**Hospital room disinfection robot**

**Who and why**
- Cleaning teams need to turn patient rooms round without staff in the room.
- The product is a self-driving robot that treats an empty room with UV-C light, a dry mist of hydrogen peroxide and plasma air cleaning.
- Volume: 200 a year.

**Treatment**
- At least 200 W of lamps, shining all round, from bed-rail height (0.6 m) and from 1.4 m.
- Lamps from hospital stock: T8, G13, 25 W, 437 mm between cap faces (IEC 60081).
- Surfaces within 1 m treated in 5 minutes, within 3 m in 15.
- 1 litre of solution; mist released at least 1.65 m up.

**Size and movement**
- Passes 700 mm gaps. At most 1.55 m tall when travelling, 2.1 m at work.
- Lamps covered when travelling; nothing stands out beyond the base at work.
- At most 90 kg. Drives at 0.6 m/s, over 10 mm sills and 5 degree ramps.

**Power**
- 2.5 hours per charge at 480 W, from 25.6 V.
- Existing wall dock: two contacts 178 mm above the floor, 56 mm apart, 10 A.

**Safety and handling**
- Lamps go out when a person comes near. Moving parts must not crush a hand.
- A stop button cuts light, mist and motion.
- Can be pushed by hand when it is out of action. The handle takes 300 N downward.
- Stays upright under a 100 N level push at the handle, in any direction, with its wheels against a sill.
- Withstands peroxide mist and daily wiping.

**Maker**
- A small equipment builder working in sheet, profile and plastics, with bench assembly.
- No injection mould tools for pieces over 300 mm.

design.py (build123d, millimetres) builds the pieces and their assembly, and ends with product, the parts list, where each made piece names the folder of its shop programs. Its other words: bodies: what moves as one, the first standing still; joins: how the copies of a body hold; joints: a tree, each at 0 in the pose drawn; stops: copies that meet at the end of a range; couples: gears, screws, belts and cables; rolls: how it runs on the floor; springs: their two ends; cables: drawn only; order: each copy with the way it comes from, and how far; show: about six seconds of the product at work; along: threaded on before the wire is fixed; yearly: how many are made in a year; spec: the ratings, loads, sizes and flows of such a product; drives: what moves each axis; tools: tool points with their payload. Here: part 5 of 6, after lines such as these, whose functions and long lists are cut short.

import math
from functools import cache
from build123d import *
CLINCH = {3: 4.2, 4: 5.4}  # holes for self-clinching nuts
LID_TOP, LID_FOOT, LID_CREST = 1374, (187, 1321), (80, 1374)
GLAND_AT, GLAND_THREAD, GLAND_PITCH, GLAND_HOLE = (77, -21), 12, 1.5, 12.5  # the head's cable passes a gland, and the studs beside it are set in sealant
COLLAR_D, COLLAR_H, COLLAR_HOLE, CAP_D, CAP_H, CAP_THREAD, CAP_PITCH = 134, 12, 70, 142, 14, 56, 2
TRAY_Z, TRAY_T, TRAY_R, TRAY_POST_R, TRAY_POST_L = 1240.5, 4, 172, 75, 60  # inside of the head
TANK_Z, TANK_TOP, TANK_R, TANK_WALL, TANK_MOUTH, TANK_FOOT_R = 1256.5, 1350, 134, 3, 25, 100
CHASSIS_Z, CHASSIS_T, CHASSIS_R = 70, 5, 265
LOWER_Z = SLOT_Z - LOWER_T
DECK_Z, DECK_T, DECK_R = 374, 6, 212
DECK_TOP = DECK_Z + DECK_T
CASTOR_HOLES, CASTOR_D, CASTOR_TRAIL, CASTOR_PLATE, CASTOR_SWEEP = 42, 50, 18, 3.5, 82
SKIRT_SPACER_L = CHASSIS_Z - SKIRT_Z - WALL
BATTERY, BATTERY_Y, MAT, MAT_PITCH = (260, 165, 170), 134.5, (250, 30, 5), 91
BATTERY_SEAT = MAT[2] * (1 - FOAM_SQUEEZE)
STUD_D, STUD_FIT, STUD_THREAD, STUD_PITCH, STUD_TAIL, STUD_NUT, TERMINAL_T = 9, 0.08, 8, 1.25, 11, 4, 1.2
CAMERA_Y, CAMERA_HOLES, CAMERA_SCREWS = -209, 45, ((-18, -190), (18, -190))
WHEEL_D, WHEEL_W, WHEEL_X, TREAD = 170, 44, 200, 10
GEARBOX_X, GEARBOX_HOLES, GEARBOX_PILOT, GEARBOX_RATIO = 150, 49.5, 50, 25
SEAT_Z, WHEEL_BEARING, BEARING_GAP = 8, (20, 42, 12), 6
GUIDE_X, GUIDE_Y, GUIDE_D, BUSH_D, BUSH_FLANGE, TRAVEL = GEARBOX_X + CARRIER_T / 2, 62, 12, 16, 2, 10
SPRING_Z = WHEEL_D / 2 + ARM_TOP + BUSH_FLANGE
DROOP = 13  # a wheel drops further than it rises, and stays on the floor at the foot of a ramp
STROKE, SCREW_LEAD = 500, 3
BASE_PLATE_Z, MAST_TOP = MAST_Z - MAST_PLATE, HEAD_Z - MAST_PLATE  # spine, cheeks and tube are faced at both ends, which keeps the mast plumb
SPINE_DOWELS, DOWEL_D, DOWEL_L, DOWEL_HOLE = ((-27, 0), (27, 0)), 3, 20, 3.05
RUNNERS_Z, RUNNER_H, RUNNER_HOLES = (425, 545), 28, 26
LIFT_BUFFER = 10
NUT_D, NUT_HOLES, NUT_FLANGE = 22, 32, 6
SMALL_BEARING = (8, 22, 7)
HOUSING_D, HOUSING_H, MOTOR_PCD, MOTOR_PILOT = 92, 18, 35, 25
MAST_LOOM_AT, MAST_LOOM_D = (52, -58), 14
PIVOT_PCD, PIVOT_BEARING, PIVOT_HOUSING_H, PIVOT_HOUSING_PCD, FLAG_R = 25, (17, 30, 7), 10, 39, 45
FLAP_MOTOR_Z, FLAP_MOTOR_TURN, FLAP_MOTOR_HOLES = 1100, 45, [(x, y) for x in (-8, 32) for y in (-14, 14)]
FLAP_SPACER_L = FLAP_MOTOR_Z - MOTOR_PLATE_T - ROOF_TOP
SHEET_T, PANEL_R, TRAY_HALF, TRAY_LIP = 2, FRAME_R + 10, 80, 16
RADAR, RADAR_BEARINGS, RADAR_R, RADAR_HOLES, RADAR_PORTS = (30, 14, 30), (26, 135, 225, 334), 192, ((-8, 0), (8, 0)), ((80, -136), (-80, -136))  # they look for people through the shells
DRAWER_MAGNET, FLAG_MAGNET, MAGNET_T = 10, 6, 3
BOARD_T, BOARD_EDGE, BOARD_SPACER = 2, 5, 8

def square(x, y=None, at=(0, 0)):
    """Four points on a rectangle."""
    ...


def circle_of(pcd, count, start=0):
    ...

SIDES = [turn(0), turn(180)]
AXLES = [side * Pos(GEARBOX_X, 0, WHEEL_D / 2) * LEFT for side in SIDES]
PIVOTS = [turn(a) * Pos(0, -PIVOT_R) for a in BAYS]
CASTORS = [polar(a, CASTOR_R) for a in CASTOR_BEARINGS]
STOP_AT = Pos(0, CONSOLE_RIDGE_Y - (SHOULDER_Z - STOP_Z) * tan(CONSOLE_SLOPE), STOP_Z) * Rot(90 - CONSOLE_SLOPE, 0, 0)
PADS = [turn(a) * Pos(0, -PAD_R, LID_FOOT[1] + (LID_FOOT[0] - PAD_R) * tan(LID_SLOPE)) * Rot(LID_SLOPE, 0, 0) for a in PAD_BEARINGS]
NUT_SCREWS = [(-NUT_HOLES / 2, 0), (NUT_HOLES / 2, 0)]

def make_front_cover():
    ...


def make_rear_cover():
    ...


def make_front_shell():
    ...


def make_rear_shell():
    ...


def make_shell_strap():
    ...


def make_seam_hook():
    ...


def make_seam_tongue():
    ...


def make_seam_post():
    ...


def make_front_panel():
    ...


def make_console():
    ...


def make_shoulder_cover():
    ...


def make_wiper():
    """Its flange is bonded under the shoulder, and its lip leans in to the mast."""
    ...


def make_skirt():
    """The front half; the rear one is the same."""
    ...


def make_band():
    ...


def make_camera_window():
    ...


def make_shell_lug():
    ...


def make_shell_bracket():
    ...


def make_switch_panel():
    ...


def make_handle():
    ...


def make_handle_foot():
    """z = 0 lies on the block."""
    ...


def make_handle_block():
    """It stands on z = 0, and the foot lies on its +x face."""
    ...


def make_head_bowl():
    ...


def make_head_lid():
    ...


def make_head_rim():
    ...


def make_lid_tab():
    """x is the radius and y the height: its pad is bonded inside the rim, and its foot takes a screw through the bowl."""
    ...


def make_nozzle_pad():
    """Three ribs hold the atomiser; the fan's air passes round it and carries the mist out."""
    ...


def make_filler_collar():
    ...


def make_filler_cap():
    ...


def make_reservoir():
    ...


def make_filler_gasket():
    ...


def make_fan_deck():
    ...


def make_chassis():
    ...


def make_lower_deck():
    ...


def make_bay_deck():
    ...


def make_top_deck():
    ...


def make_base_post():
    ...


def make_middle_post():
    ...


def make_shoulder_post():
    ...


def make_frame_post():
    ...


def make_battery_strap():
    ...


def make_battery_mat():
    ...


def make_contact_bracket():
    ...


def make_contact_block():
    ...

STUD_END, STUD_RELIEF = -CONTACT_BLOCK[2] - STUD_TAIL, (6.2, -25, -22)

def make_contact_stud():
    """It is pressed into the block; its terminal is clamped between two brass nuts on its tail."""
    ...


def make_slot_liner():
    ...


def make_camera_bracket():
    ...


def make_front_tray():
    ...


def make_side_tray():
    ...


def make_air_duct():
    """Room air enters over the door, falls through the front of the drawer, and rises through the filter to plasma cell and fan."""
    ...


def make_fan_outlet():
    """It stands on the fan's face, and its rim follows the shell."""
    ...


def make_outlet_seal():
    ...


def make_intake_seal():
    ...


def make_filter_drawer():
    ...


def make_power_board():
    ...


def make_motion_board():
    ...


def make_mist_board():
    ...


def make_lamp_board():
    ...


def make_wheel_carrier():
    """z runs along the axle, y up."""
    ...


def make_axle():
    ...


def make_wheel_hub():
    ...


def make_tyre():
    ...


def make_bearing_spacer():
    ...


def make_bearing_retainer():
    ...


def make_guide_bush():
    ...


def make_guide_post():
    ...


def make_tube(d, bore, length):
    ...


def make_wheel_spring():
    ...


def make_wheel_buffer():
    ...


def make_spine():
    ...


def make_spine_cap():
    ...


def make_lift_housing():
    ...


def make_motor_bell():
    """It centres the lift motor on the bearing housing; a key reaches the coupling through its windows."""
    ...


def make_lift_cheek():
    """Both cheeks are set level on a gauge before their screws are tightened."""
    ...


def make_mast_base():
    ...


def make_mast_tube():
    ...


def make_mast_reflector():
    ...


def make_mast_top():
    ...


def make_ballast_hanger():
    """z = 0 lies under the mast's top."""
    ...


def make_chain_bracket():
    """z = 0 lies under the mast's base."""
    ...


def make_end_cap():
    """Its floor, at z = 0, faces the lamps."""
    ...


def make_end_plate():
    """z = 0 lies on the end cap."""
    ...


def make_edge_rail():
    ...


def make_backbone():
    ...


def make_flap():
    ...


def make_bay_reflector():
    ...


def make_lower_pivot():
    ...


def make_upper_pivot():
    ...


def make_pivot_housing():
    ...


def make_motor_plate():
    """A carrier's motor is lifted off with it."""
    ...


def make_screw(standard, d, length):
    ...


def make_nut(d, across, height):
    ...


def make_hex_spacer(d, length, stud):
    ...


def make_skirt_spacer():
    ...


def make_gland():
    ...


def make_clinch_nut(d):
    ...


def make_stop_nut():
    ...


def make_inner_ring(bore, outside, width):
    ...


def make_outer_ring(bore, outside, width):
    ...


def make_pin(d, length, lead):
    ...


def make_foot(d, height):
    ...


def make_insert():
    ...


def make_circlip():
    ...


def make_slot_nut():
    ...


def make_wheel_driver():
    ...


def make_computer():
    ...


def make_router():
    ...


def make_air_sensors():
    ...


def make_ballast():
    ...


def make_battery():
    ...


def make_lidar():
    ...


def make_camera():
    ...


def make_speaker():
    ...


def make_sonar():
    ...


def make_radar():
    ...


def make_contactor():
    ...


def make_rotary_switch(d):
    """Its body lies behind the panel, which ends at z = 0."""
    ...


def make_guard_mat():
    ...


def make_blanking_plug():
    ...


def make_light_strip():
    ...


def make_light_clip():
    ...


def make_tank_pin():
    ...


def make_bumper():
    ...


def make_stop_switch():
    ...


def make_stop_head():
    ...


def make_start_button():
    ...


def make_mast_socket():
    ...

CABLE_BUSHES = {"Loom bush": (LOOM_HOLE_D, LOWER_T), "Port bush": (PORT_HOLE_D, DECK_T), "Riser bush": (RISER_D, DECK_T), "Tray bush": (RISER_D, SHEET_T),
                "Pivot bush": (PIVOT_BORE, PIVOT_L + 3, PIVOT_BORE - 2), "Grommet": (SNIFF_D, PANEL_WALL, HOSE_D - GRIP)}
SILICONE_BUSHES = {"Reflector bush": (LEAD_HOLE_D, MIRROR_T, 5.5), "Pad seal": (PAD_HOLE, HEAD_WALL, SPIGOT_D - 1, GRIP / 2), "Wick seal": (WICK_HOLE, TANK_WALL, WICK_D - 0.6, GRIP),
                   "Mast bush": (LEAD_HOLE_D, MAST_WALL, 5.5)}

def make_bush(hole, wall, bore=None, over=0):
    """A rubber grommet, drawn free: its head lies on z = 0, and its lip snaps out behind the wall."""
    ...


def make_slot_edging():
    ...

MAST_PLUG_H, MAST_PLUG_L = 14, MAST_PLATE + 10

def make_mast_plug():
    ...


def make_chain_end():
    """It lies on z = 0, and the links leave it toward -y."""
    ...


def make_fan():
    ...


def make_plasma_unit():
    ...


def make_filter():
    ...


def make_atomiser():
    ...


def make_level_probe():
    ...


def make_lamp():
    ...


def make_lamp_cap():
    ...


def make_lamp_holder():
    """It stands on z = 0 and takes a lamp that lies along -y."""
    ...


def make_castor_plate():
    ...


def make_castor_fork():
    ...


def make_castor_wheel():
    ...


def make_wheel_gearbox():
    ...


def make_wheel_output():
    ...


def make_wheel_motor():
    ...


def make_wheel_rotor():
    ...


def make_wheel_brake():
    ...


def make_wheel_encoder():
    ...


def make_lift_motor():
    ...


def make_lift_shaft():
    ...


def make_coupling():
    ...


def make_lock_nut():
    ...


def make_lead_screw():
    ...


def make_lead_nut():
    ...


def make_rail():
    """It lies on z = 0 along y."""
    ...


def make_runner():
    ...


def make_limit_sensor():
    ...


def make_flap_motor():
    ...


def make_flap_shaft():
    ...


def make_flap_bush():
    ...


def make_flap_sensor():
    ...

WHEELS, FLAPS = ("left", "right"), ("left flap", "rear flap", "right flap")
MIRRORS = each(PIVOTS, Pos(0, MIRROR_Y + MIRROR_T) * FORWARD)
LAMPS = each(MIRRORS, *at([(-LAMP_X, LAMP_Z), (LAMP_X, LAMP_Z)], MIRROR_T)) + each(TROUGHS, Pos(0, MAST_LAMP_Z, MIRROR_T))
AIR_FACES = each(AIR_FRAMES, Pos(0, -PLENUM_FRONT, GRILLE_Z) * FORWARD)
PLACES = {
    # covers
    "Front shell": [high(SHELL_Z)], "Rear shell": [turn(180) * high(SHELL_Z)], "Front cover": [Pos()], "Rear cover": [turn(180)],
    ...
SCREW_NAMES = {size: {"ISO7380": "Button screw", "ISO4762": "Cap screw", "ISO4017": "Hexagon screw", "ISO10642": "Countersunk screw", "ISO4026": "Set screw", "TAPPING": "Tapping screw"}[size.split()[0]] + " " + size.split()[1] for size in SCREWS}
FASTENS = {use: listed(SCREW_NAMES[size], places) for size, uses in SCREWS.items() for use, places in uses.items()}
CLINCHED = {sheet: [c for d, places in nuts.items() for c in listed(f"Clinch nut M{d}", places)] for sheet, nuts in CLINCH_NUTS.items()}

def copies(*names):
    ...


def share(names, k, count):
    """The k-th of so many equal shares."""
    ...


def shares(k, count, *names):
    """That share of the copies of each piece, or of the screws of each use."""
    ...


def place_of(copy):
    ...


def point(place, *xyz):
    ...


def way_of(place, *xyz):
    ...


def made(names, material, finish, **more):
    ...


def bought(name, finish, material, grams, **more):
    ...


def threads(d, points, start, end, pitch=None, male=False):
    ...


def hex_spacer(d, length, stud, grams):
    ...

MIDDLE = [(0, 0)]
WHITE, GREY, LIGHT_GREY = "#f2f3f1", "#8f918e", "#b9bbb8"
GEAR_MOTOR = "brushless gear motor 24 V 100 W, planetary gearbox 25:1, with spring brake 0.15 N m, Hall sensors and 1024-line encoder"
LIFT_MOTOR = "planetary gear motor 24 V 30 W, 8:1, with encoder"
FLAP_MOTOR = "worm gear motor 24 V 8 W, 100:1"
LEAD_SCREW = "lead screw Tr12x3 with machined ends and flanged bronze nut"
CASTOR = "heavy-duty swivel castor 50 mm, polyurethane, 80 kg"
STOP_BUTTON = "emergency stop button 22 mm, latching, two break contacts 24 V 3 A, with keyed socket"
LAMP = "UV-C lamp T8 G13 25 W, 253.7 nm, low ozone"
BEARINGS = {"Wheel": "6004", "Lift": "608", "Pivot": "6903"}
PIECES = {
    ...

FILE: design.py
    **made("Reservoir", "HDPE", "#e6e4da plastic"),
    **made("Contact block", "acetal (POM)", "black plastic"),
    **made("Guide bush", "acetal (POM)", "white plastic"),
    **made("Contact stud", "brass C360", "nickel", threads=threads(STUD_THREAD, MIDDLE, STUD_END, STUD_RELIEF[1], STUD_PITCH, True)),
    **made("Chassis", "mild steel S235", "black paint"),
    **made("Battery strap, Contact bracket, Camera bracket, Shell bracket, Switch panel, Chain bracket", "galvanised steel DX51D", "zinc steel"),
    **made("Axle", "steel C45", "blackened steel"),
    **made("Guide post, Bearing spacer, Lower pivot, Upper pivot", "stainless steel 303", "stainless steel"),
    **made("Wheel spring", "spring steel", "zinc steel"),
    **made("Lower deck, Slot liner, Flap", "aluminium 5052-H32", f"{WHITE} paint"),
    **made("Handle, End plate, Bay deck, Top deck, Motor plate, Front tray, Side tray, Ballast hanger", "aluminium 5052-H32", "aluminium"),
    **made("Bay reflector, Mast reflector", "aluminium 1050-H14", "polished aluminium"),
    **made("Mast tube", "aluminium 6063-T6", f"{WHITE} paint"),
    **made("Frame post, Spine, Edge rail, Backbone, Seam post", "aluminium 6063-T6", "aluminium"),
    **made("Handle foot, Handle block, Base post, Middle post, Shoulder post, Wheel carrier, Wheel hub, Bearing retainer, Spine cap, Lift housing, Motor bell, Lift cheek, Mast base, Mast top, Pivot housing",
           "aluminium 6061-T6", "aluminium"),
    **made("Power board, Motion board, Mist board, Lamp board", "FR4", "green plastic"),
    **{name: {"bought": size} for size, name in SCREW_NAMES.items()},
    "Tapping screw 2.9x9.5": {"bought": "TAPPING 2.9x9.5", "finish": f"{WHITE} paint"}, **{f"Clinch nut M{d}": {"bought": f"CLINCH M{d}"} for d in CLINCH},
    **{f"{use} bearing {ring} ring": {"bought": f"BEARING {size}"} for use, size in BEARINGS.items() for ring in ("outer", "inner")},
    "Sensor nut": {"bought": "ISO4035 M8x1"}, "Duct insert": {"bought": "INSERT M4x6"}, "Head gland": {"bought": f"GLAND M{GLAND_THREAD}"},
    "Magnet": {"bought": f"MAGNET {FLAG_MAGNET}x{MAGNET_T}"}, "Drawer magnet": {"bought": f"MAGNET {DRAWER_MAGNET}x{MAGNET_T}"}, "Tray magnet": {"bought": f"MAGNET {DRAWER_MAGNET}x{SHEET_T}"},
    "Dowel": {"bought": f"ISO2338 {DOWEL_D}x{DOWEL_L}"}, "Contact nut": {"bought": f"ISO4035 M{STUD_THREAD}", "finish": "brass", "material": "brass"},
    "Stop nut": {"bought": "ISO7040 M6"}, "Lift buffer": {"bought": f"FOOT 10x{LIFT_BUFFER}"}, "Reservoir foot": {"bought": "FOOT 20x12"},
    "Contact washer": bought("ring terminal M8 for 2.5 mm2", "nickel", "copper", 1.3),
    "Circlip": bought("circlip DIN 471 20x1.2", "blackened steel", "spring steel", 1, flexible=True),
    "Slot nut": bought("slot nut M5 with sprung ball, for 6 mm slots", "zinc steel", "steel", 3, threads=threads(5, MIDDLE, -2.8, -7.4)),
    "Board spacer": hex_spacer(3, BOARD_SPACER, 6, 2), "Deck spacer": hex_spacer(4, TRAY_POST_L, 8, 21), "Motor spacer": hex_spacer(4, FLAP_SPACER_L, 6, 4),
    "Skirt spacer": bought(f"hexagon spacer M4 x {SKIRT_SPACER_L}, tapped through", "stainless steel", "stainless steel", 8, threads=threads(4, MIDDLE, 0, SKIRT_SPACER_L)),
    "Tank pin": bought("locating pin 10 x 21 with M4 stud", "stainless steel", "stainless steel", 13, threads=threads(4, MIDDLE, 0, -10, male=True)),
    "Blanking plug": bought("blanking plug for a 9 mm hole", f"{WHITE} rubber", "silicone", 1),
    "Light clip": bought("self-adhesive clip for an 8 mm strip", "#d9dcdc rubber", "silicone", 1),
    "Chain end": bought("end bracket with tie comb, of an energy chain 12 x 18, R48", "black plastic", "PA6", 3),
    "Panel nut": bought("panel nut M22x1", "nickel", "brass", 5, threads=threads(22, MIDDLE, 0, 4, 1)),
    "Lock nut": bought("bearing lock nut M8x1", "blackened steel", "steel", 7, threads=threads(8, MIDDLE, 0, -9, 1)),
    "Stop switch": bought(STOP_BUTTON, "chrome", "stainless steel", 55, threads=threads(22, MIDDLE, 0, -18, 1, True)),
    "Stop head": bought(STOP_BUTTON, "#a0142a plastic", "PC", 15),
    "Start button": bought("lit push button 22 mm, one make contact, lamp 24 V 0.5 W, with keyed socket", "#ffc690 plastic", "PC", 25, threads=threads(22, MIDDLE, 0, -18, 1, True)),
    "Main switch": bought("rotary battery switch 22 mm, 48 V 50 A", "#a0142a plastic", "PA6", 70, threads=threads(22, MIDDLE, -SHEET_T, 6, 1, True)),
    "Release switch": bought("selector switch 22 mm, one make and one break contact 24 V 3 A", "black plastic", "PA6", 35, threads=threads(22, MIDDLE, -SHEET_T, 6, 1, True)),
    "Contactor": bought("sealed DC contactor 50 A with mirror contact, coil 24 V 4 W", "black plastic", "PBT", 150),
    "Mast socket": bought("angled bulkhead connector M22, 6 poles, 60 V 8 A", "black plastic", "PA6", 45, threads=threads(22, MIDDLE, 0, 16, 1, True)),
    "Mast plug": bought("panel connector M14x1, 6 poles, 60 V 5 A", "black plastic", "PA6", 14, threads=threads(MAST_LOOM_D, MIDDLE, 0, -MAST_PLUG_L, 1, True)),
    "Plug nut": bought("panel nut M14x1", "nickel", "brass", 3, threads=threads(MAST_LOOM_D, MIDDLE, 0, 4, 1)),
    **{name: bought(f"{'cable sleeve with collar' if wall > 6 else 'grommet'} for a {hole} mm hole, grip {wall} mm", "black rubber", "rubber EPDM", math.ceil(hole * (wall + 4) / 150)) for name, (hole, wall, *_) in CABLE_BUSHES.items()},
    **{name: bought(f"silicone grommet for a {hole} mm hole, bore {bore:g}", "#d9dcdc rubber", "silicone", math.ceil(hole / 15)) for name, (hole, wall, bore, *_) in SILICONE_BUSHES.items()},
    "Slot edging": bought("edge protector for 6 mm plate, 230 mm long", "black rubber", "rubber EPDM", 5),
    "Bumper": bought("safety edge 25 x 9, self-adhesive, 560 mm, 8.2 kOhm", "black rubber", "rubber EPDM", 110),
    "Guard mat": bought("switching mat 3 mm, cut as a ring, self-adhesive, trips at 20 N, 8.2 kOhm, two-core lead", f"{WHITE} rubber", "silicone", 170),
    "Light strip": bought("addressable RGB LED strip in silicone, 24 V 4 W, self-adhesive", "#ff8f6a plastic", "silicone", 28),
    "Radar": bought("60 GHz FMCW people-tracking radar for vehicles, 120 degrees, 8 m, with odometry input over CAN and relay contact, 24 V 1 W", "white plastic", "ABS", 18, threads=threads(4, RADAR_HOLES, 0, -7)),
    "Sonar": bought("ultrasonic range sensor 16 mm with flange and keyed socket, 5 V", "black plastic", "PBT", 10),
    "Lidar": bought("2D lidar 10 m, 24 V 4 W, Ethernet", "black plastic", "PC", 180),
    "Depth camera": bought("stereo depth camera, USB 5 V 3 W", "black plastic", "aluminium", 75, threads=threads(3, [(-CAMERA_HOLES / 2, 0), (CAMERA_HOLES / 2, 0)], 0, 6)),
    "Speaker": bought("loudspeaker 50 mm, 8 ohm 3 W", "black plastic", "ABS", 55),
    "Battery": bought("LiFePO4 battery 25.6 V 50 Ah with 40 A fuse, protection board and thermistor", "#24508c plastic", "steel", 12000),
    "Wheel driver": bought("dual brushless servo driver 24 V 2 x 15 A with brake outputs, CAN", "black paint", "aluminium", 420),
    "Computer": bought("fanless industrial computer 24 V 25 W, with CAN and speaker output", "dark grey paint", "aluminium", 950),
    "Router": bought("5G router 24 V 6 W", "black paint", "steel", 330),
    "Air sensors": bought("sensor module for peroxide, temperature, humidity and PM2.5, with sampling pump and push-in fitting, 5 V", "#3b6fb0 plastic", "ABS", 60),

    "Ballast": bought("electronic ballast 24 V DC for 2 x 25 W UV-C, soft start, isolated output", "aluminium", "aluminium", 290),
    "Mast ballast": bought("electronic ballast 24 V DC for 3 x 25 W UV-C, soft start, isolated output", "aluminium", "aluminium", 340),
    "Plasma unit": bought("bipolar plasma cell with its high-voltage supply and an ozone catalyst at its outlet, 24 V 8 W", "#d8d2bc plastic", "PBT", 260),
    "Fan": bought("fan 120 x 25, 24 V 20 W, 240 Pa, coated", "black plastic", "PBT", 240),
    "Filter": bought("pleated particle filter with carbon layer", "white paper", "paper", 45),
    "Atomiser": bought("ultrasonic mesh atomiser 20 mm, 108 kHz 2 W, in a silicone holder, with a wick in a tight PP sheath and a plug in its lead", "#d9dcdc rubber", "silicone", 7),
    "Level probe": bought("capacitive level probe 8 mm in PVDF, 5 V, three-core lead", "white plastic", "PVDF", 12),
    "UV lamp": bought(LAMP, "clear", "glass", 58), "Lamp cap": bought(LAMP, "aluminium", "aluminium", 5),
    "Lamp holder": bought("ceramic twist lamp holder G13 with spring clip contacts, 2 A", "#dcdcd6 plastic", "ceramic", 20),
    "Castor plate": bought(CASTOR, "zinc steel", "steel", 100), "Castor fork": bought(CASTOR, "zinc steel", "steel", 80), "Castor wheel": bought(CASTOR, "grey rubber", "polyurethane", 55),
    "Wheel gearbox": bought(GEAR_MOTOR, "steel", "steel", 800, threads=threads(5, square(GEARBOX_HOLES), 0, -10)), "Wheel output": bought(GEAR_MOTOR, "steel", "steel", 270),
    "Wheel motor": bought(GEAR_MOTOR, "black paint", "steel", 650), "Wheel rotor": bought(GEAR_MOTOR, "steel", "steel", 290),
    "Wheel brake": bought(GEAR_MOTOR, "zinc steel", "steel", 300), "Wheel encoder": bought(GEAR_MOTOR, "black plastic", "PBT", 30),
    "Lift motor": bought(LIFT_MOTOR, "zinc steel", "steel", 680, threads=threads(4, circle_of(MOTOR_PCD, 4), 0, -8)), "Lift motor shaft": bought(LIFT_MOTOR, "steel", "steel", 17),
    "Flap motor": bought(FLAP_MOTOR, "zinc steel", "zinc", 340, threads=threads(4, FLAP_MOTOR_HOLES, 0, 10)), "Flap motor shaft": bought(FLAP_MOTOR, "steel", "steel", 13),
    "Coupling": bought("clamp jaw coupling 20 x 30, bores 6 and 8, 5 N m", "aluminium", "aluminium", 20),
    "Lead screw": bought(LEAD_SCREW, "steel", "steel", 520, threads=threads(8, MIDDLE, -24, -14, 1, True)),
    "Lead nut": bought(LEAD_SCREW, "bronze", "bronze", 85, threads=threads(4, NUT_SCREWS, 0, -NUT_FLANGE)),
    "Rail": bought("profile rail HGR15, 700 mm", "steel", "steel", 1010),
    "Runner": bought("ball runner block HGH15CA", "steel", "steel", 180, threads=threads(4, square(RUNNER_HOLES), RUNNER_H, RUNNER_H - 5)),
    "Limit sensor": bought("flat inductive sensor 24 V, NPN, 4 mm range on aluminium too", "#e0b020 plastic", "PBT", 8),
    "Flap sensor": bought("Hall sensor M8x1, 24 V, NPN", "nickel", "brass", 12, threads=threads(8, MIDDLE, -12, 18, 1, True)),
    "Flap bush": bought("flanged polymer plain bearing 16 x 18 x 8", "dark grey plastic", "PA6", 1),
}

# ---------------------------------------------------------------- bodies and joints
LAMP_PARTS = ("UV lamp", "Lamp cap", "Lamp holder")
LOWER_LAMPS = {name: shares(0, 3, name) + shares(1, 3, name) for name in LAMP_PARTS}
BODIES = {"frame": ["Chassis-1"], "stop button": ["Stop head-1"], "filler cap": ["Filler cap-1"],
          "lift screw": copies("Lead screw", "Lock nut", "Coupling", "Lift motor shaft", "Lift bearing inner ring"),
          "mast": copies("Lead nut", "Runner", "Lift cheek", "Mast base", "Mast tube", "Mast top", "Mast reflector", "Mast plug", "Mast bush", "Mast ballast", "Ballast hanger", "Chain bracket", "Head gland", "Head bowl", "Head lid",
                         "Head rim", "Lid tab", "Nozzle pad", "Atomiser", "Filler collar", "Pad seal", "Wick seal", "Filler gasket", "Deck spacer", "Fan deck", "Tank pin", "Reservoir", "Reservoir foot", "Level probe", "Mist board")
          + ["Plug nut-1", *CLINCHED["Ballast hanger-1"], *CLINCHED["Chain bracket-1"]] + shares(1, 2, "Chain end", "chain ends") + shares(2, 3, *LAMP_PARTS, "Fan") + shares(2, 4, "Board spacer", "boards") + shares(3, 4, "ballasts")
          + shares(0, 1, "runners", "lead nut", "mast base", "mast tube", "mast holders", "mast top", "hanger", "chain bracket", "fan deck", "mist fan", "lid")}
JOINTS = [
    {"name": "lift", "type": "slide", "on": "frame", "moves": "mast", "at": [0, 0, BASE_PLATE_Z], "axis": [0, 0, 1], "range": [0, STROKE]},
    {"name": "lift screw", "type": "hinge", "on": "frame", "moves": "lift screw", "at": [0, 0, DECK_Z], "axis": [0, 0, 1]},
    {"name": "stop button", "type": "slide", "on": "frame", "moves": "stop button", "at": point(STOP_AT), "axis": way_of(STOP_AT, 0, 0, -1), "range": [0, 4], "holds_by": ["Stop head-1", "Stop switch-1"]},
    {"name": "filler cap", "type": "screw", "on": "mast", "moves": "filler cap", "at": [0, 0, LID_TOP], "axis": [0, 0, 1], "pitch": CAP_PITCH, "range": [0, 2520], "comes_out": True},
]
STOPS = [{"joint": "lift", "at": 0, "between": ["Lift cheek-1", "Lift buffer-1"]}, {"joint": "lift", "at": STROKE, "between": ["Mast base-1", "Lift buffer-3"]},
         {"joint": "stop button", "at": 0, "between": ["Stop head-1", "Stop switch-1"]}, {"joint": "stop button", "at": 4, "between": ["Stop head-1", "Stop switch-1"]}]
COUPLES = [{"follows": "lift screw", "drive": "lift", "ratio": -360 / SCREW_LEAD, "between": ["Lead screw-1", "Lead nut-1"], "unit": True}]
# The lift's screw locks itself. A hand between head and shoulder, or in a lamp trough, presses the guard mat, which blocks the bridge's down input, and the controller backs off.
# The controller also sets the bridge's current limit for each way, and reads the current on a shunt.
DRIVES = [{"joint": "lift", "by": ["Lift motor-1", "Lift motor shaft-1"], "rated": 300, "peak": 450, "speed": 25}]
SPRINGS = []
for k, side in enumerate(WHEELS):
    n, axle = k + 1, point(AXLES[k], 0, 0, WHEEL_X - GEARBOX_X)
    BODIES[f"{side} wheel unit"] = shares(k, 2, "Wheel carrier", "Guide bush", "Wheel bearing outer ring", "Bearing retainer", "Wheel gearbox", "Wheel motor", "Wheel brake", "Wheel encoder", "gearboxes")
    BODIES[f"{side} wheel"] = shares(k, 2, "Axle", "Wheel hub", "Tyre", "Wheel bearing inner ring", "Bearing spacer", "Circlip", "Wheel output", "hubs")
    BODIES[f"{side} rotor"] = [f"Wheel rotor-{n}"]
    JOINTS += [{"name": f"{side} suspension", "type": "slide", "on": "frame", "moves": f"{side} wheel unit", "at": point(SIDES[k], GUIDE_X, 0, SPRING_Z), "axis": [0, 0, 1], "range": [-DROOP, TRAVEL], "holds_by": "load"},
               {"name": f"{side} wheel", "type": "hinge", "on": f"{side} wheel unit", "moves": f"{side} wheel", "at": axle, "axis": [1, 0, 0]},
               {"name": f"{side} rotor", "type": "hinge", "on": f"{side} wheel unit", "moves": f"{side} rotor", "at": point(AXLES[k], 0, 0, -75), "axis": [1, 0, 0]}]
    STOPS += [{"joint": f"{side} suspension", "at": -DROOP, "between": [f"Wheel carrier-{n}", f"Wheel buffer-{2 * n}"]}, {"joint": f"{side} suspension", "at": TRAVEL, "between": [f"Guide bush-{2 * n}", f"Guide post-{2 * n}"]}]
    COUPLES.append({"follows": f"{side} rotor", "drive": f"{side} wheel", "ratio": GEARBOX_RATIO, "between": [f"Wheel rotor-{n}", f"Wheel output-{n}"], "unit": True})
    DRIVES.append({"joint": f"{side} wheel", "by": [f"Wheel motor-{n}", f"Wheel rotor-{n}"], "rated": 6, "peak": 12, "speed": 474, "brake": True})
    SPRINGS += [{"copy": c, "from": [f"{side} wheel unit", point(place_of(c))], "to": ["frame", point(place_of(c), 0, 0, LOWER_Z - SPRING_Z)]} for c in shares(k, 2, "Wheel spring")]
for k, flap in enumerate(FLAPS):
    n = k + 1
    BODIES[flap] = [f"Magnet-{n}", *CLINCHED[f"Bay reflector-{n}"], *(c for names in LOWER_LAMPS.values() for c in share(names, k, 3)),
                    *shares(k, 3, "End cap", "End plate", "Edge rail", "Backbone", "Bay reflector", "Flap", "Lower pivot", "Upper pivot", "Stop nut", "Pivot bearing inner ring", "Flap motor shaft",
                            "Pivot bush", "Reflector bush", "bay holders", "flap stops", "pivots", "reflectors", "carrier ties", "flap shafts")]
    JOINTS.append({"name": flap, "type": "hinge", "on": "frame", "moves": flap, "at": point(PIVOTS[k], 0, 0, DECK_TOP), "axis": [0, 0, -1], "range": [0, 180]})
    DRIVES.append({"joint": flap, "by": [f"Flap motor-{n}", f"Flap motor shaft-{n}"], "rated": 1.5, "peak": 3, "speed": 45})
for n, (x, y) in enumerate(CASTORS, 1):
    BODIES[f"castor {n}"], BODIES[f"castor wheel {n}"] = [f"Castor fork-{n}"], [f"Castor wheel-{n}"]
    JOINTS += [{"name": f"castor {n}", "type": "hinge", "on": "frame", "moves": f"castor {n}", "at": [x, y, CHASSIS_Z - 10], "axis": [0, 0, 1]},
               {"name": f"castor wheel {n}", "type": "hinge", "on": f"castor {n}", "moves": f"castor wheel {n}", "at": [x, y + CASTOR_TRAIL, CASTOR_D / 2], "axis": [1, 0, 0]}]


def joined(names, hosts, how):
    """Each copy with its host; several copies may share one."""
    names, hosts = (copies(v) if isinstance(v, str) else v for v in (names, hosts))
    return [[name, hosts[k * len(hosts) // len(names)], how] for k, name in enumerate(names)]


SHELLS, COVERS = copies("Front shell", "Rear shell"), copies("Front cover", "Rear cover")
JOINS = [
    *joined(COVERS, SHELLS, "glue"), *joined("Band", COVERS, "glue"), *joined("Shell lug", "Front shell", "glue"), *joined("Sonar", COVERS, "glue"),
    *joined("Front panel", "Front shell", "glue"), *joined("Camera window", "Front cover", "glue"), *joined("Shell strap", SHELLS, "glue"), *joined("Shell strap", COVERS, "glue"),
    *joined("Seam tongue", "Front shell", "glue"), *joined("Seam hook", "Rear shell", "glue"), *joined("Guard mat", "Shoulder cover", "glue"), *joined("Blanking plug", "Shoulder cover", "snap"),
    *joined("Light clip", "Skirt", "glue"), *joined("Contact stud", "Contact block", "press"), *joined("Dowel", "Lift housing", "press"), *joined("Mast bush", "Mast tube", "snap"),
    *joined("Console", "Front panel", "glue"), *joined("Bumper", "Skirt", "glue"), *joined("Light strip", "Skirt", "glue"), *joined("Wiper", "Shoulder cover", "glue"), *joined("Battery mat", "Chassis", "glue"),
    *joined("Guide bush", "Wheel carrier", "press"), *joined("Wheel bearing outer ring", "Wheel carrier", "press"), *joined("Wheel bearing inner ring", "Axle", "press"), *joined("Tyre", "Wheel hub", "glue"),
    *joined("Wheel output", "Axle", "press"),  # a push fit, driven by its key
    *joined(shares(0, 3, "Lift bearing outer ring") + shares(1, 3, "Lift bearing outer ring"), "Lift housing", "press"), *joined("Lift bearing inner ring", "Lead screw", "press"),
    ["Lift bearing outer ring-3", "Spine cap-1", "press"],  # a push fit in which the bearing floats; the screw keeps it in place
    *joined(["Lead screw-1", "Lift motor shaft-1"], "Coupling", "clamp"), *joined("Lift buffer", ["Bay deck-1", "Bay deck-1", "Spine cap-1"], "glue"),
    *joined("Pivot bearing outer ring", "Pivot housing", "press"), *joined("Flap bush", "Top deck", "press"),
    *joined("Pivot bearing inner ring", "Lower pivot", "press"),  # a push fit; the carrier stands on its shoulder
    *joined("Edge rail", "Flap", "glue"), *joined("Magnet", copies("End plate")[1::2], "glue"), *joined("Lamp cap", "Lamp holder", "clamp"),
    *joined("Duct insert", "Air duct", "press"),  # knurled, and melted in
    *joined("Drawer magnet", "Filter drawer", "glue"), *joined("Tray magnet", "Side tray", "glue"), *joined("Drawer magnet", "Tray magnet", "magnet"),
    *joined("Outlet seal", "Fan outlet", "glue"), *joined("Intake seal", "Air duct", "glue"), *joined("Lid tab", "Head rim", "glue"),
    *joined(copies("Head rim", "Filler collar"), "Head lid", "glue"), *joined("Nozzle pad", "Pad seal", "press"), *joined("Atomiser", "Nozzle pad", "press"),
    *joined("Reservoir foot", "Fan deck", "glue"), *joined("Level probe", copies("Wick seal")[-1:], "press"),
    *joined("Grommet", "Front panel", "snap"), *joined("Loom bush", "Lower deck", "snap"), *joined(copies("Port bush", "Riser bush", "Slot edging"), "Bay deck", "snap"), *joined("Tray bush", "Side tray", "snap"),
    *joined("Pivot bush", "Lower pivot", "snap"), *joined("Reflector bush", "Bay reflector", "snap"), *joined("Pad seal", "Head lid", "snap"), *joined("Wick seal", "Reservoir", "snap"),
    *(join for sheet, nuts in CLINCHED.items() for join in joined(nuts, [sheet], "press")),
]


# ---------------------------------------------------------------- order of assembly
ABOVE, BELOW = (0, 0, 1), (0, 0, -1)


def put(names, way=ABOVE, travel=100):
    return [{"put": [names] if isinstance(names, str) and names[0] == "@" else copies(names) if isinstance(names, str) else names, "from": list(way), "travel": travel}]


def along(names, travel=60, sign=1):
    """Copies that each come along their own z, a step for each direction."""
    steps = {}
    for name in FASTENS.get(names) or copies(names) if isinstance(names, str) else names:
        steps.setdefault(tuple(v + 0.0 for v in way_of(place_of(name), 0, 0, sign)), []).append(name)
    return [{"put": group, "from": list(way), "travel": travel} for way, group in steps.items()]


def group(name, first, *steps):
    return [{"group": name, "steps": [{"put": [first] if isinstance(first, str) else first}, *(step for run in steps for step in run)]}]


def lamps_in(numbers):
    """A lamp goes into the slots of its holders, and is locked by a quarter turn."""
    return [{"put": [f"UV lamp-{n}", f"Lamp cap-{2 * n - 1}", f"Lamp cap-{2 * n}"], "turn": {"at": point(place_of(f"UV lamp-{n}")), "axis": [0, 0, 1], "angle": 90},
             "from": way_of(LAMPS[n - 1]), "travel": 60} for n in numbers]


def wheel_unit(k):
    n, out, inward = k + 1, way_of(AXLES[k]), way_of(AXLES[k], 0, 0, -1)
    rings = lambda b: [f"Wheel bearing outer ring-{b}", f"Wheel bearing inner ring-{b}"]
    return (group(f"{WHEELS[k]} wheel", f"Wheel hub-{n}", put([f"Tyre-{n}"], out, 50))
            + group(f"{WHEELS[k]} wheel unit", f"Wheel carrier-{n}", put(shares(k, 2, "Guide bush"), ABOVE, 60), put(rings(2 * n), inward, 50), put([f"Bearing spacer-{n}"], inward, 50),
                    put(rings(2 * n - 1), inward, 50), put([f"Axle-{n}"], out, 50), put([f"Circlip-{n}"], inward, 20), put([f"Bearing retainer-{n}"], inward, 20),
                    put(shares(k, 2, "Wheel gearbox", "Wheel output", "Wheel motor", "Wheel rotor", "Wheel brake", "Wheel encoder"), inward, 40), along(shares(k, 2, "gearboxes")),
                    put(f"@{WHEELS[k]} wheel", out, 40), along(shares(k, 2, "hubs")))
            + put(f"@{WHEELS[k]} wheel unit", ABOVE, 150))


def clinched(sheet):
    """A sheet with its nuts, as a group of its own name."""
    return group(sheet, sheet, along(CLINCHED[sheet], 10))


def carrier(k):
    n, out = k + 1, way_of(MIRRORS[k])
    extras = along(shares(k, 3, "Pivot bush"), 45) + along(shares(k, 3, "flap stops")) + along(shares(k, 3, "Stop nut"), 40), put([f"Magnet-{n}"], ABOVE, 40)
    ends = [group(f"{FLAPS[k]} end {e}", f"End plate-{2 * k + e}", along([f"{pivot} pivot-{n}"], 20), along(shares(2 * k + e - 1, 6, "pivots")), extra) for e, pivot, extra in zip((1, 2), ("Lower", "Upper"), extras)]
    return (ends[0] + ends[1] + clinched(f"Bay reflector-{n}")
            + group(FLAPS[k], f"Backbone-{n}", put(f"@Bay reflector-{n}", out, 40), along(shares(k, 3, "reflectors")), along(shares(k, 3, "Reflector bush"), 10), put(share(LOWER_LAMPS["Lamp holder"], k, 3), out, 50),
                    along(shares(k, 3, "bay holders")), put([f"End cap-{2 * n - 1}"], BELOW, 40), put(shares(k, 3, "Edge rail"), ABOVE, 620), put([f"End cap-{2 * n}"], ABOVE, 40),
                    put(f"@{FLAPS[k]} end 1", BELOW, 40), put(f"@{FLAPS[k]} end 2", ABOVE, 40), along(shares(k, 3, "carrier ties")), put([f"Flap-{n}"], way_of(MIRRORS[k], 0, 0, -1), 40))
            + group(f"{FLAPS[k]} bearing", f"Pivot housing-{n}", put([f"Pivot bearing outer ring-{n}", f"Pivot bearing inner ring-{n}"], BELOW, 20))
            + put(f"@{FLAPS[k]} bearing", ABOVE, 40) + along(shares(k, 3, "pivot housings")) + put(f"@{FLAPS[k]}", ABOVE, 760))


def air_unit(k):
    n, out = k + 1, way_of(AIR_FACES[k])
    return (group(f"side tray {n}", f"Side tray-{n}", along(CLINCHED[f"Side tray-{n}"], 10), put(copies("Ballast")[2 * k:2 * n], out, 50), along(FASTENS["ballasts"][:6][4 * k:4 * n]),
                  along([f"Tray magnet-{n}"], 10), along(shares(k, 2, "Tray bush"), 20))
            + put(f"@side tray {n}", out, 120) + along(shares(n, 3, "trays"))
            + group(f"air unit {n}", f"Air duct-{n}", along(shares(k, 2, "Duct insert"), 20), put([f"Plasma unit-{n}"], out, 60), put([f"Fan-{n}"], out, 60), put([f"Fan outlet-{n}"], out, 30),
                    along(shares(k, 2, "air fans")), put([f"Outlet seal-{n}", f"Intake seal-{n}"], out, 30))
            + put(f"@air unit {n}", out, 120) + along(shares(k, 2, "ducts"), 90))


def drawer(k):
    n = k + 1
    return group(f"drawer {n}", f"Filter drawer-{n}", put([f"Drawer magnet-{n}"], way_of(AIR_FACES[k], 0, 0, -1), 20), put([f"Filter-{n}"], ABOVE, 70)) + put(f"@drawer {n}", way_of(AIR_FACES[k]), 150)


def skirt(k):
    """A half is finished on the bench, and goes on and off while the robot stands on its wheels."""
    n, out = k + 1, way_of(SIDES[k], 0, -1, 0)
    return (group(f"skirt {n}", f"Skirt-{n}", put(shares(k, 2, "Skirt spacer"), ABOVE, 60), along(shares(k, 2, "skirt spacers")), put([f"Bumper-{n}"], out, 200),
                  put([f"Light strip-{n}"], BELOW, 20), put(shares(k, 2, "Light clip"), BELOW, 20))
            + put(f"@skirt {n}", out, 300) + along(shares(k, 2, "skirts")))


def lift_bearing(n, way):
    return put([f"Lift bearing outer ring-{n}", f"Lift bearing inner ring-{n}"], way, 30)


def board_in(k, name, travel=60):
    return along(shares(k, 4, "Board spacer"), travel) + along(name, travel) + along(shares(k, 4, "boards"))


def flap_drive(k):
    """Bush and motor go on after the top deck, one carrier at a time, and come off upward."""
    return (group(f"{FLAPS[k]} motor", f"Motor plate-{k + 1}", put(shares(k, 3, "Flap motor", "Flap motor shaft"), ABOVE, 30), along(shares(k, 3, "flap motors")))
            + put([f"Flap bush-{k + 1}"], ABOVE, 30) + put(f"@{FLAPS[k]} motor", ABOVE, 20) + along(shares(k, 3, "motor plates")))


FRONT, REAR = (0, -1, 0), (0, 1, 0)
ORDER = [
    {"put": ["Chassis-1"]},
    *(step for k in range(len(CASTORS)) for step in put(shares(k, len(CASTORS), "Castor plate", "Castor fork", "Castor wheel"), BELOW, 30)), *along("castors"),
    *board_in(0, "Power board"), *put("Wheel driver"), *along("wheel driver"), *put("Contactor"), *along("contactor"),
    *put("Wheel buffer"), *wheel_unit(0), *wheel_unit(1), *put("Guide post", ABOVE, 150), *put("Base post", ABOVE, 150), *along("chassis posts"), *put("Wheel spring", ABOVE, 150),
    *skirt(0), *put("Battery mat"), *(step for bracket in copies("Shell bracket") for step in clinched(bracket)),
    *group("switches", "Switch panel-1", along(CLINCHED["Switch panel-1"], 10), along(copies("Main switch", "Release switch"), 18, -1), along(copies("Panel nut")[3:], 20)),
    *group("lower deck", "Lower deck-1", put("Middle post"), along("middle posts"), put("Lidar", BELOW, 60), along("lidar"), *(put(f"@{bracket}") for bracket in copies("Shell bracket")), along("shell brackets"),
           along("Loom bush", 20), put("@switches"), along("switch panel"), board_in(3, "Lamp board")),
    *put("@lower deck"), *along("lower deck"),
    # Battery and contacts go in from the rear, as they are changed, ahead of the rear skirt.
    *group("battery", "Battery-1", put("Battery strap", ABOVE, 180)), {"put": ["@battery"], "path": [[0, 0, MAT[2] - BATTERY_SEAT], [0, 240, 0]]}, *along("strap"),
    *group("contacts", "Contact block-1", along("Contact stud"), along(shares(0, 2, "Contact nut")), along("Contact washer"), along(shares(1, 2, "Contact nut")),
           put("Contact bracket", FRONT, 40), along("contact block")),
    {"put": ["@contacts"], "path": [[0, 0, 3], [0, 60, 0]]}, *along("contact bracket"), *skirt(1),
    *group("camera", "Camera bracket-1", along(CLINCHED["Camera bracket-1"], 10), along("Depth camera"), along("camera")),
    *group("liner", "Slot liner-1", along(CLINCHED["Slot liner-1"], 10), put("Speaker"), along("speaker"), put("@camera"), along("camera bracket")), *put("@liner", ABOVE, 130), *along("liner"),
    *group("lift housing", "Lift housing-1", lift_bearing(1, ABOVE), lift_bearing(2, ABOVE), along("Dowel", 20)),
    *group("spine", "Spine-1", along("Rail"), along("rails"), put(copies("Runner")[::2], ABOVE, 760), put(copies("Runner")[1::2], ABOVE, 760), along("Limit sensor"), along("limit sensors"),
           put(["Lift cheek-1"], (1, 0, 0), 30), put(["Lift cheek-2"], (-1, 0, 0), 30), along("runners")),
    *group("lift motor", "Motor bell-1", put(copies("Lift motor", "Lift motor shaft"), BELOW, 40), along("lift motor")),
    # The top bearing is pressed on while the screw stands on the anvil; the mast's base passes over it, and the cap slides onto it.
    *group("lead screw", copies("Lead screw", "Lead nut"), lift_bearing(3, ABOVE)),
    *group("spine cap", "Spine cap-1", put(["Lift buffer-3"], BELOW, 20)),
    *group("mast", "Mast tube-1", along("Mast bush", 10), along("Mast reflector"), along(shares(2, 3, "Lamp holder")), along("mast holders"), lamps_in((7, 8, 9))),
    *group("chain", "Chain bracket-1", along(CLINCHED["Chain bracket-1"], 10), along(["Chain end-2"], 20), along(shares(1, 2, "chain ends"))),
    *group("mast base", "Mast base-1", put("@chain", BELOW, 20), along("chain bracket"), put("Mast plug", ABOVE, 40), along(["Plug nut-1"], 20)),
    *group("lift", "Bay deck-1", put("@lift housing", BELOW, 40), put("@lead screw", ABOVE, 60), put("Lock nut", BELOW, 40), put("Coupling", BELOW, 40), put(copies("Lift buffer")[:2]),
           put("@spine", ABOVE, 760), put("@lift motor", BELOW, 60), along("spine", 100), put("@mast base", ABOVE, 640), along("mast base"), along("lead nut"),
           put("@spine cap", ABOVE, 30), along("spine cap"), put("@mast", ABOVE, 560), along("mast tube", 250), put("Frame post", ABOVE, 800), along("frame feet"),
           put("Seam post"), along("seam feet"), along(copies("Port bush", "Riser bush", "Slot edging"), 20)),
    *put("@lift", ABOVE, 220), *along("bay deck"), *along("camera bracket top"),
    *put([c for k, c in enumerate(copies("Slot nut")) if k % 2 == 0], ABOVE, 700), *put([c for k, c in enumerate(copies("Slot nut")) if k % 2], ABOVE, 700),
    *group("front tray", "Front tray-1", along(CLINCHED["Front tray-1"], 10), put("Mast socket", REAR, 40), along(["Panel nut-3"]), board_in(1, "Motion board"), along(["Chain end-1"], 20), along(shares(0, 2, "chain ends")),
           put(copies("Computer", "Router", "Air sensors"), FRONT, 60), along("front units")), *put("@front tray", FRONT, 120),
    *along(shares(0, 3, "trays")), *air_unit(0), *air_unit(1), *carrier(0), *carrier(1), *carrier(2),
    *group("top deck", "Top deck-1", put("Flap sensor"), put("Sensor nut"), put("Motor spacer"), put("Radar", BELOW, 20), along("radars"), put("Shoulder post"), along("shoulder posts"), put("Handle block"), along("handle blocks")),
    *put("@top deck", ABOVE, 120), *along("frame heads"), *along("seam heads"), *flap_drive(0), *flap_drive(1), *flap_drive(2), *along("flap shafts", 30),
    *group("shoulder", "Shoulder cover-1", put("Wiper", BELOW, 30)), *put("@shoulder", ABOVE, 40), *along("shoulder"), *put("Guard mat", ABOVE, 20),
    *clinched("Ballast hanger-1"), *group("mast top", "Mast top-1", put("@Ballast hanger-1", BELOW, 20), along("hanger"), along("Mast ballast"), along(shares(3, 4, "ballasts"))),
    *put("@mast top", ABOVE, 280), *along("mast top"), *put("Head bowl"), *along("Head gland", 130), *board_in(2, "Mist board", 130), *along("Deck spacer", 130),
    *group("fan deck", "Fan deck-1", put(["Fan-3"], BELOW, 40), along("mist fan"), put("Reservoir foot")), *put("@fan deck"), *along("fan deck"), *along("Tank pin"),
    *group("reservoir", "Reservoir-1", along("Wick seal", 20), put("Level probe")), *put("@reservoir"), *put("Filler gasket"),
    *group("lid", "Head lid-1", put("Head rim", BELOW, 40), put("Lid tab", BELOW, 40), put("Filler collar", ABOVE, 60), along("Pad seal", 20)), *put("@lid", ABOVE, 120), *along("lid"),
    *(step for k in range(len(PADS)) for step in group(f"nozzle {k + 1}", f"Nozzle pad-{k + 1}", along([f"Atomiser-{k + 1}"], 30, -1)) + put(f"@nozzle {k + 1}", way_of(PADS[k]), 110)),
    # What follows comes off for service with the head down and no power.
    *group("console", "Console-1", put(["Stop switch-1", "Stop head-1"], way_of(STOP_AT), 60), along(["Panel nut-1"])),
    *group("front panel", "Front panel-1", along("Start button"), along(["Panel nut-2"], 40), along("Grommet", 20)),
    *group("front shell", "Front shell-1", put("Front cover", BELOW, 20), put(["Band-1"], FRONT, 300), along(shares(0, 2, "Sonar"), 40, -1), put("Camera window", FRONT, 40), put("Shell lug", REAR, 220),
           put(["Shell strap-1"], REAR, 220), put("Seam tongue", REAR, 30), put("@front panel", FRONT, 120), put("@console", FRONT, 120)),
    *put("@front shell", FRONT, 320), *along("lugs", 90), *along("Blanking plug", 10), *along(shares(0, 2, "shell sides")),
    *group("rear shell", "Rear shell-1", put("Rear cover", BELOW, 20), put(["Band-2"], REAR, 300), along(shares(1, 2, "Sonar"), 40, -1), put(["Shell strap-2"], FRONT, 220), put("Seam hook", FRONT, 40)),
    *put("@rear shell", REAR, 320), *along(shares(1, 2, "shell sides")), *along("Handle foot"), *along("handle feet"), *put("Handle", REAR, 260), *along("handle"), *drawer(0), *drawer(1),
    *put("Filler cap", ABOVE, 30), *lamps_in(range(1, 7)),
]

if __name__ == "__main__":
    assembly = Compound(children=[
        PLACES["Front shell"][0] * make_front_shell(),  # Front shell-1
        PLACES["Rear shell"][0] * make_rear_shell(),  # Rear shell-1
        PLACES["Front cover"][0] * make_front_cover(),  # Front cover-1
        PLACES["Rear cover"][0] * make_rear_cover(),  # Rear cover-1
        PLACES["Front panel"][0] * make_front_panel(),  # Front panel-1
        PLACES["Console"][0] * make_console(),  # Console-1
        PLACES["Shoulder cover"][0] * make_shoulder_cover(),  # Shoulder cover-1
        *[place * make_skirt() for place in PLACES["Skirt"]],  # Skirt
        *[place * make_band() for place in PLACES["Band"]],  # Band
        *[place * make_bumper() for place in PLACES["Bumper"]],  # Bumper
        *[place * make_light_strip() for place in PLACES["Light strip"]],  # Light strip
        *[place * make_sonar() for place in PLACES["Sonar"]],  # Sonar
        PLACES["Wiper"][0] * make_wiper(),  # Wiper-1
        PLACES["Camera window"][0] * make_camera_window(),  # Camera window-1
        PLACES["Grommet"][0] * make_bush(*CABLE_BUSHES["Grommet"]),  # Grommet-1
        *[place * make_shell_lug() for place in PLACES["Shell lug"]],  # Shell lug
        *[place * make_shell_bracket() for place in PLACES["Shell bracket"]],  # Shell bracket
        *[place * make_shell_strap() for place in PLACES["Shell strap"]],  # Shell strap
        *[place * make_seam_post() for place in PLACES["Seam post"]],  # Seam post
        *[place * make_seam_tongue() for place in PLACES["Seam tongue"]],  # Seam tongue
        *[place * make_seam_hook() for place in PLACES["Seam hook"]],  # Seam hook
        *[place * make_blanking_plug() for place in PLACES["Blanking plug"]],  # Blanking plug
        PLACES["Guard mat"][0] * make_guard_mat(),  # Guard mat-1
        *[place * make_light_clip() for place in PLACES["Light clip"]],  # Light clip
        PLACES["Switch panel"][0] * make_switch_panel(),  # Switch panel-1
        PLACES["Main switch"][0] * make_rotary_switch(36),  # Main switch-1
        PLACES["Release switch"][0] * make_rotary_switch(28),  # Release switch-1
        PLACES["Handle"][0] * make_handle(),  # Handle-1
        *[place * make_handle_foot() for place in PLACES["Handle foot"]],  # Handle foot
        *[place * make_handle_block() for place in PLACES["Handle block"]],  # Handle block
        PLACES["Stop switch"][0] * make_stop_switch(),  # Stop switch-1
        PLACES["Stop head"][0] * make_stop_head(),  # Stop head-1
        PLACES["Start button"][0] * make_start_button(),  # Start button-1
        PLACES["Mast socket"][0] * make_mast_socket(),  # Mast socket-1
        *[place * make_nut(22, 25, 4) for place in PLACES["Panel nut"]],  # Panel nut
        PLACES["Chassis"][0] * make_chassis(),  # Chassis-1
        PLACES["Lower deck"][0] * make_lower_deck(),  # Lower deck-1
        *[place * make_base_post() for place in PLACES["Base post"]],  # Base post
        *[place * make_middle_post() for place in PLACES["Middle post"]],  # Middle post
        *[place * make_castor_plate() for place in PLACES["Castor plate"]],  # Castor plate
        *[place * make_castor_fork() for place in PLACES["Castor fork"]],  # Castor fork
        *[place * make_castor_wheel() for place in PLACES["Castor wheel"]],  # Castor wheel
        *[place * make_battery_mat() for place in PLACES["Battery mat"]],  # Battery mat
        PLACES["Battery"][0] * make_battery(),  # Battery-1
        PLACES["Battery strap"][0] * make_battery_strap(),  # Battery strap-1
        PLACES["Wheel driver"][0] * make_wheel_driver(),  # Wheel driver-1
        PLACES["Contactor"][0] * make_contactor(),  # Contactor-1
        PLACES["Power board"][0] * make_power_board(),  # Power board-1
        PLACES["Motion board"][0] * make_motion_board(),  # Motion board-1
        PLACES["Mist board"][0] * make_mist_board(),  # Mist board-1
        PLACES["Lamp board"][0] * make_lamp_board(),  # Lamp board-1
        *[place * make_hex_spacer(3, BOARD_SPACER, 6) for place in PLACES["Board spacer"]],  # Board spacer
        PLACES["Contact bracket"][0] * make_contact_bracket(),  # Contact bracket-1
        PLACES["Contact block"][0] * make_contact_block(),  # Contact block-1
        *[place * make_contact_stud() for place in PLACES["Contact stud"]],  # Contact stud
        *[place * make_tube(15, 8.4, TERMINAL_T) for place in PLACES["Contact washer"]],  # Contact washer
        *[place * make_nut(STUD_THREAD, 13, STUD_NUT) for place in PLACES["Contact nut"]],  # Contact nut
        *[place * make_skirt_spacer() for place in PLACES["Skirt spacer"]],  # Skirt spacer
        PLACES["Lidar"][0] * make_lidar(),  # Lidar-1
        PLACES["Slot liner"][0] * make_slot_liner(),  # Slot liner-1
        PLACES["Speaker"][0] * make_speaker(),  # Speaker-1
        PLACES["Camera bracket"][0] * make_camera_bracket(),  # Camera bracket-1
        PLACES["Depth camera"][0] * make_camera(),  # Depth camera-1
        *[place * make_wheel_carrier() for place in PLACES["Wheel carrier"]],  # Wheel carrier
        *[place * make_axle() for place in PLACES["Axle"]],  # Axle
        *[place * make_wheel_hub() for place in PLACES["Wheel hub"]],  # Wheel hub
        *[place * make_tyre() for place in PLACES["Tyre"]],  # Tyre
        *[place * make_outer_ring(*WHEEL_BEARING) for place in PLACES["Wheel bearing outer ring"]],  # Wheel bearing outer ring
        *[place * make_inner_ring(*WHEEL_BEARING) for place in PLACES["Wheel bearing inner ring"]],  # Wheel bearing inner ring
        *[place * make_bearing_spacer() for place in PLACES["Bearing spacer"]],  # Bearing spacer
        *[place * make_bearing_retainer() for place in PLACES["Bearing retainer"]],  # Bearing retainer
        *[place * make_circlip() for place in PLACES["Circlip"]],  # Circlip
        *[place * make_wheel_gearbox() for place in PLACES["Wheel gearbox"]],  # Wheel gearbox
        *[place * make_wheel_output() for place in PLACES["Wheel output"]],  # Wheel output
        *[place * make_wheel_motor() for place in PLACES["Wheel motor"]],  # Wheel motor
        *[place * make_wheel_rotor() for place in PLACES["Wheel rotor"]],  # Wheel rotor
        *[place * make_wheel_brake() for place in PLACES["Wheel brake"]],  # Wheel brake
        *[place * make_wheel_encoder() for place in PLACES["Wheel encoder"]],  # Wheel encoder
        *[place * make_guide_post() for place in PLACES["Guide post"]],  # Guide post
        *[place * make_guide_bush() for place in PLACES["Guide bush"]],  # Guide bush
        *[place * make_wheel_spring() for place in PLACES["Wheel spring"]],  # Wheel spring
        *[place * make_wheel_buffer() for place in PLACES["Wheel buffer"]],  # Wheel buffer
        PLACES["Bay deck"][0] * make_bay_deck(),  # Bay deck-1
        PLACES["Top deck"][0] * make_top_deck(),  # Top deck-1
        *[place * make_frame_post() for place in PLACES["Frame post"]],  # Frame post
        *[place * make_shoulder_post() for place in PLACES["Shoulder post"]],  # Shoulder post
        PLACES["Front tray"][0] * make_front_tray(),  # Front tray-1
        *[place * make_side_tray() for place in PLACES["Side tray"]],  # Side tray
        *[place * make_slot_nut() for place in PLACES["Slot nut"]],  # Slot nut
        *[place * make_ballast() for place in PLACES["Ballast"]],  # Ballast
        PLACES["Mast ballast"][0] * make_ballast(),  # Mast ballast-1
        *[place * make_radar() for place in PLACES["Radar"]],  # Radar
        PLACES["Computer"][0] * make_computer(),  # Computer-1
        PLACES["Router"][0] * make_router(),  # Router-1
        PLACES["Air sensors"][0] * make_air_sensors(),  # Air sensors-1
        *[place * make_air_duct() for place in PLACES["Air duct"]],  # Air duct
        *[place * make_plasma_unit() for place in PLACES["Plasma unit"]],  # Plasma unit
        *[place * make_fan() for place in PLACES["Fan"]],  # Fan
        *[place * make_insert() for place in PLACES["Duct insert"]],  # Duct insert
        *[place * make_fan_outlet() for place in PLACES["Fan outlet"]],  # Fan outlet
        *[place * make_outlet_seal() for place in PLACES["Outlet seal"]],  # Outlet seal
        *[place * make_intake_seal() for place in PLACES["Intake seal"]],  # Intake seal
        *[place * make_filter_drawer() for place in PLACES["Filter drawer"]],  # Filter drawer
        *[place * make_filter() for place in PLACES["Filter"]],  # Filter
        *[place * make_pin(FLAG_MAGNET, MAGNET_T, 0.2) for place in PLACES["Magnet"]],  # Magnet
        *[place * make_pin(DRAWER_MAGNET, MAGNET_T, 0.2) for place in PLACES["Drawer magnet"]],  # Drawer magnet
        *[place * make_pin(DRAWER_MAGNET, SHEET_T, 0.2) for place in PLACES["Tray magnet"]],  # Tray magnet
        *[place * make_bush(*CABLE_BUSHES["Loom bush"]) for place in PLACES["Loom bush"]],  # Loom bush
        *[place * make_bush(*CABLE_BUSHES["Port bush"]) for place in PLACES["Port bush"]],  # Port bush
        PLACES["Slot edging"][0] * make_slot_edging(),  # Slot edging-1
        *[place * make_bush(*CABLE_BUSHES["Riser bush"]) for place in PLACES["Riser bush"]],  # Riser bush
        *[place * make_bush(*CABLE_BUSHES["Tray bush"]) for place in PLACES["Tray bush"]],  # Tray bush
        *[place * make_bush(*CABLE_BUSHES["Pivot bush"]) for place in PLACES["Pivot bush"]],  # Pivot bush
        *[place * make_bush(*SILICONE_BUSHES["Reflector bush"]) for place in PLACES["Reflector bush"]],  # Reflector bush
        PLACES["Head gland"][0] * make_gland(),  # Head gland-1
        *[place * make_bush(*SILICONE_BUSHES["Mast bush"]) for place in PLACES["Mast bush"]],  # Mast bush
        *[place * make_clinch_nut(3) for place in PLACES["Clinch nut M3"]],  # Clinch nut M3
        *[place * make_clinch_nut(4) for place in PLACES["Clinch nut M4"]],  # Clinch nut M4
        PLACES["Spine"][0] * make_spine(),  # Spine-1
        PLACES["Spine cap"][0] * make_spine_cap(),  # Spine cap-1
        *[place * make_rail() for place in PLACES["Rail"]],  # Rail
        *[place * make_runner() for place in PLACES["Runner"]],  # Runner
        *[place * make_limit_sensor() for place in PLACES["Limit sensor"]],  # Limit sensor

        PLACES["Lift housing"][0] * make_lift_housing(),  # Lift housing-1
        *[place * make_outer_ring(*SMALL_BEARING) for place in PLACES["Lift bearing outer ring"]],  # Lift bearing outer ring
        *[place * make_inner_ring(*SMALL_BEARING) for place in PLACES["Lift bearing inner ring"]],  # Lift bearing inner ring
        PLACES["Lock nut"][0] * make_lock_nut(),  # Lock nut-1
        *[place * make_pin(DOWEL_D, DOWEL_L, 0.3) for place in PLACES["Dowel"]],  # Dowel
        PLACES["Motor bell"][0] * make_motor_bell(),  # Motor bell-1
        PLACES["Lift motor"][0] * make_lift_motor(),  # Lift motor-1
        PLACES["Lift motor shaft"][0] * make_lift_shaft(),  # Lift motor shaft-1
        PLACES["Coupling"][0] * make_coupling(),  # Coupling-1
        PLACES["Lead screw"][0] * make_lead_screw(),  # Lead screw-1
        PLACES["Lead nut"][0] * make_lead_nut(),  # Lead nut-1
        *[place * make_lift_cheek() for place in PLACES["Lift cheek"]],  # Lift cheek
        *[place * make_foot(10, LIFT_BUFFER) for place in PLACES["Lift buffer"]],  # Lift buffer
        PLACES["Mast base"][0] * make_mast_base(),  # Mast base-1
        PLACES["Mast tube"][0] * make_mast_tube(),  # Mast tube-1
        PLACES["Mast top"][0] * make_mast_top(),  # Mast top-1
        *[place * make_mast_reflector() for place in PLACES["Mast reflector"]],  # Mast reflector
        PLACES["Mast plug"][0] * make_mast_plug(),  # Mast plug-1
        *[place * make_nut(MAST_LOOM_D, 17, 4) for place in PLACES["Plug nut"]],  # Plug nut
        PLACES["Ballast hanger"][0] * make_ballast_hanger(),  # Ballast hanger-1
        PLACES["Chain bracket"][0] * make_chain_bracket(),  # Chain bracket-1
        *[place * make_chain_end() for place in PLACES["Chain end"]],  # Chain end
        *[place * make_lamp() for place in PLACES["UV lamp"]],  # UV lamp
        *[place * make_lamp_cap() for place in PLACES["Lamp cap"]],  # Lamp cap
        *[place * make_lamp_holder() for place in PLACES["Lamp holder"]],  # Lamp holder
        *[place * make_end_cap() for place in PLACES["End cap"]],  # End cap
        *[place * make_end_plate() for place in PLACES["End plate"]],  # End plate
        *[place * make_edge_rail() for place in PLACES["Edge rail"]],  # Edge rail
        *[place * make_backbone() for place in PLACES["Backbone"]],  # Backbone
        *[place * make_bay_reflector() for place in PLACES["Bay reflector"]],  # Bay reflector
        *[place * make_flap() for place in PLACES["Flap"]],  # Flap
        *[place * make_lower_pivot() for place in PLACES["Lower pivot"]],  # Lower pivot
        *[place * make_upper_pivot() for place in PLACES["Upper pivot"]],  # Upper pivot
        *[place * make_stop_nut() for place in PLACES["Stop nut"]],  # Stop nut
        *[place * make_pivot_housing() for place in PLACES["Pivot housing"]],  # Pivot housing
        *[place * make_outer_ring(*PIVOT_BEARING) for place in PLACES["Pivot bearing outer ring"]],  # Pivot bearing outer ring
        *[place * make_inner_ring(*PIVOT_BEARING) for place in PLACES["Pivot bearing inner ring"]],  # Pivot bearing inner ring
        *[place * make_flap_bush() for place in PLACES["Flap bush"]],  # Flap bush
        *[place * make_flap_motor() for place in PLACES["Flap motor"]],  # Flap motor
        *[place * make_flap_shaft() for place in PLACES["Flap motor shaft"]],  # Flap motor shaft
        *[place * make_motor_plate() for place in PLACES["Motor plate"]],  # Motor plate
        *[place * make_hex_spacer(4, FLAP_SPACER_L, 6) for place in PLACES["Motor spacer"]],  # Motor spacer
        *[place * make_flap_sensor() for place in PLACES["Flap sensor"]],  # Flap sensor
        *[place * make_nut(8, 13, 4) for place in PLACES["Sensor nut"]],  # Sensor nut
        PLACES["Head bowl"][0] * make_head_bowl(),  # Head bowl-1
        PLACES["Head lid"][0] * make_head_lid(),  # Head lid-1
        PLACES["Head rim"][0] * make_head_rim(),  # Head rim-1
        *[place * make_lid_tab() for place in PLACES["Lid tab"]],  # Lid tab
        *[place * make_nozzle_pad() for place in PLACES["Nozzle pad"]],  # Nozzle pad
        *[place * make_atomiser() for place in PLACES["Atomiser"]],  # Atomiser
        PLACES["Filler collar"][0] * make_filler_collar(),  # Filler collar-1
        PLACES["Filler cap"][0] * make_filler_cap(),  # Filler cap-1
        *[place * make_hex_spacer(4, TRAY_POST_L, 8) for place in PLACES["Deck spacer"]],  # Deck spacer
        PLACES["Fan deck"][0] * make_fan_deck(),  # Fan deck-1
        *[place * make_tank_pin() for place in PLACES["Tank pin"]],  # Tank pin
        PLACES["Reservoir"][0] * make_reservoir(),  # Reservoir-1
        *[place * make_foot(20, TANK_Z - TRAY_Z - TRAY_T) for place in PLACES["Reservoir foot"]],  # Reservoir foot
        *[place * make_bush(*SILICONE_BUSHES["Pad seal"]) for place in PLACES["Pad seal"]],  # Pad seal
        *[place * make_bush(*SILICONE_BUSHES["Wick seal"]) for place in PLACES["Wick seal"]],  # Wick seal
        PLACES["Filler gasket"][0] * make_filler_gasket(),  # Filler gasket-1
        PLACES["Level probe"][0] * make_level_probe(),  # Level probe-1
        *[place * make_screw("ISO7380", 3, 6) for place in PLACES["Button screw M3x6"]],  # Button screw M3x6
        *[place * make_screw("ISO7380", 3, 8) for place in PLACES["Button screw M3x8"]],  # Button screw M3x8
        *[place * make_screw("ISO7380", 4, 6) for place in PLACES["Button screw M4x6"]],  # Button screw M4x6
        *[place * make_screw("ISO7380", 4, 8) for place in PLACES["Button screw M4x8"]],  # Button screw M4x8
        *[place * make_screw("ISO7380", 4, 10) for place in PLACES["Button screw M4x10"]],  # Button screw M4x10
        *[place * make_screw("ISO7380", 4, 12) for place in PLACES["Button screw M4x12"]],  # Button screw M4x12
        *[place * make_screw("ISO7380", 4, 16) for place in PLACES["Button screw M4x16"]],  # Button screw M4x16
        *[place * make_screw("ISO7380", 5, 8) for place in PLACES["Button screw M5x8"]],  # Button screw M5x8
        *[place * make_screw("ISO7380", 5, 16) for place in PLACES["Button screw M5x16"]],  # Button screw M5x16
        *[place * make_screw("ISO7380", 5, 20) for place in PLACES["Button screw M5x20"]],  # Button screw M5x20
        *[place * make_screw("ISO7380", 6, 16) for place in PLACES["Button screw M6x16"]],  # Button screw M6x16
        *[place * make_screw("ISO7380", 6, 20) for place in PLACES["Button screw M6x20"]],  # Button screw M6x20
        *[place * make_screw("ISO4762", 4, 14) for place in PLACES["Cap screw M4x14"]],  # Cap screw M4x14
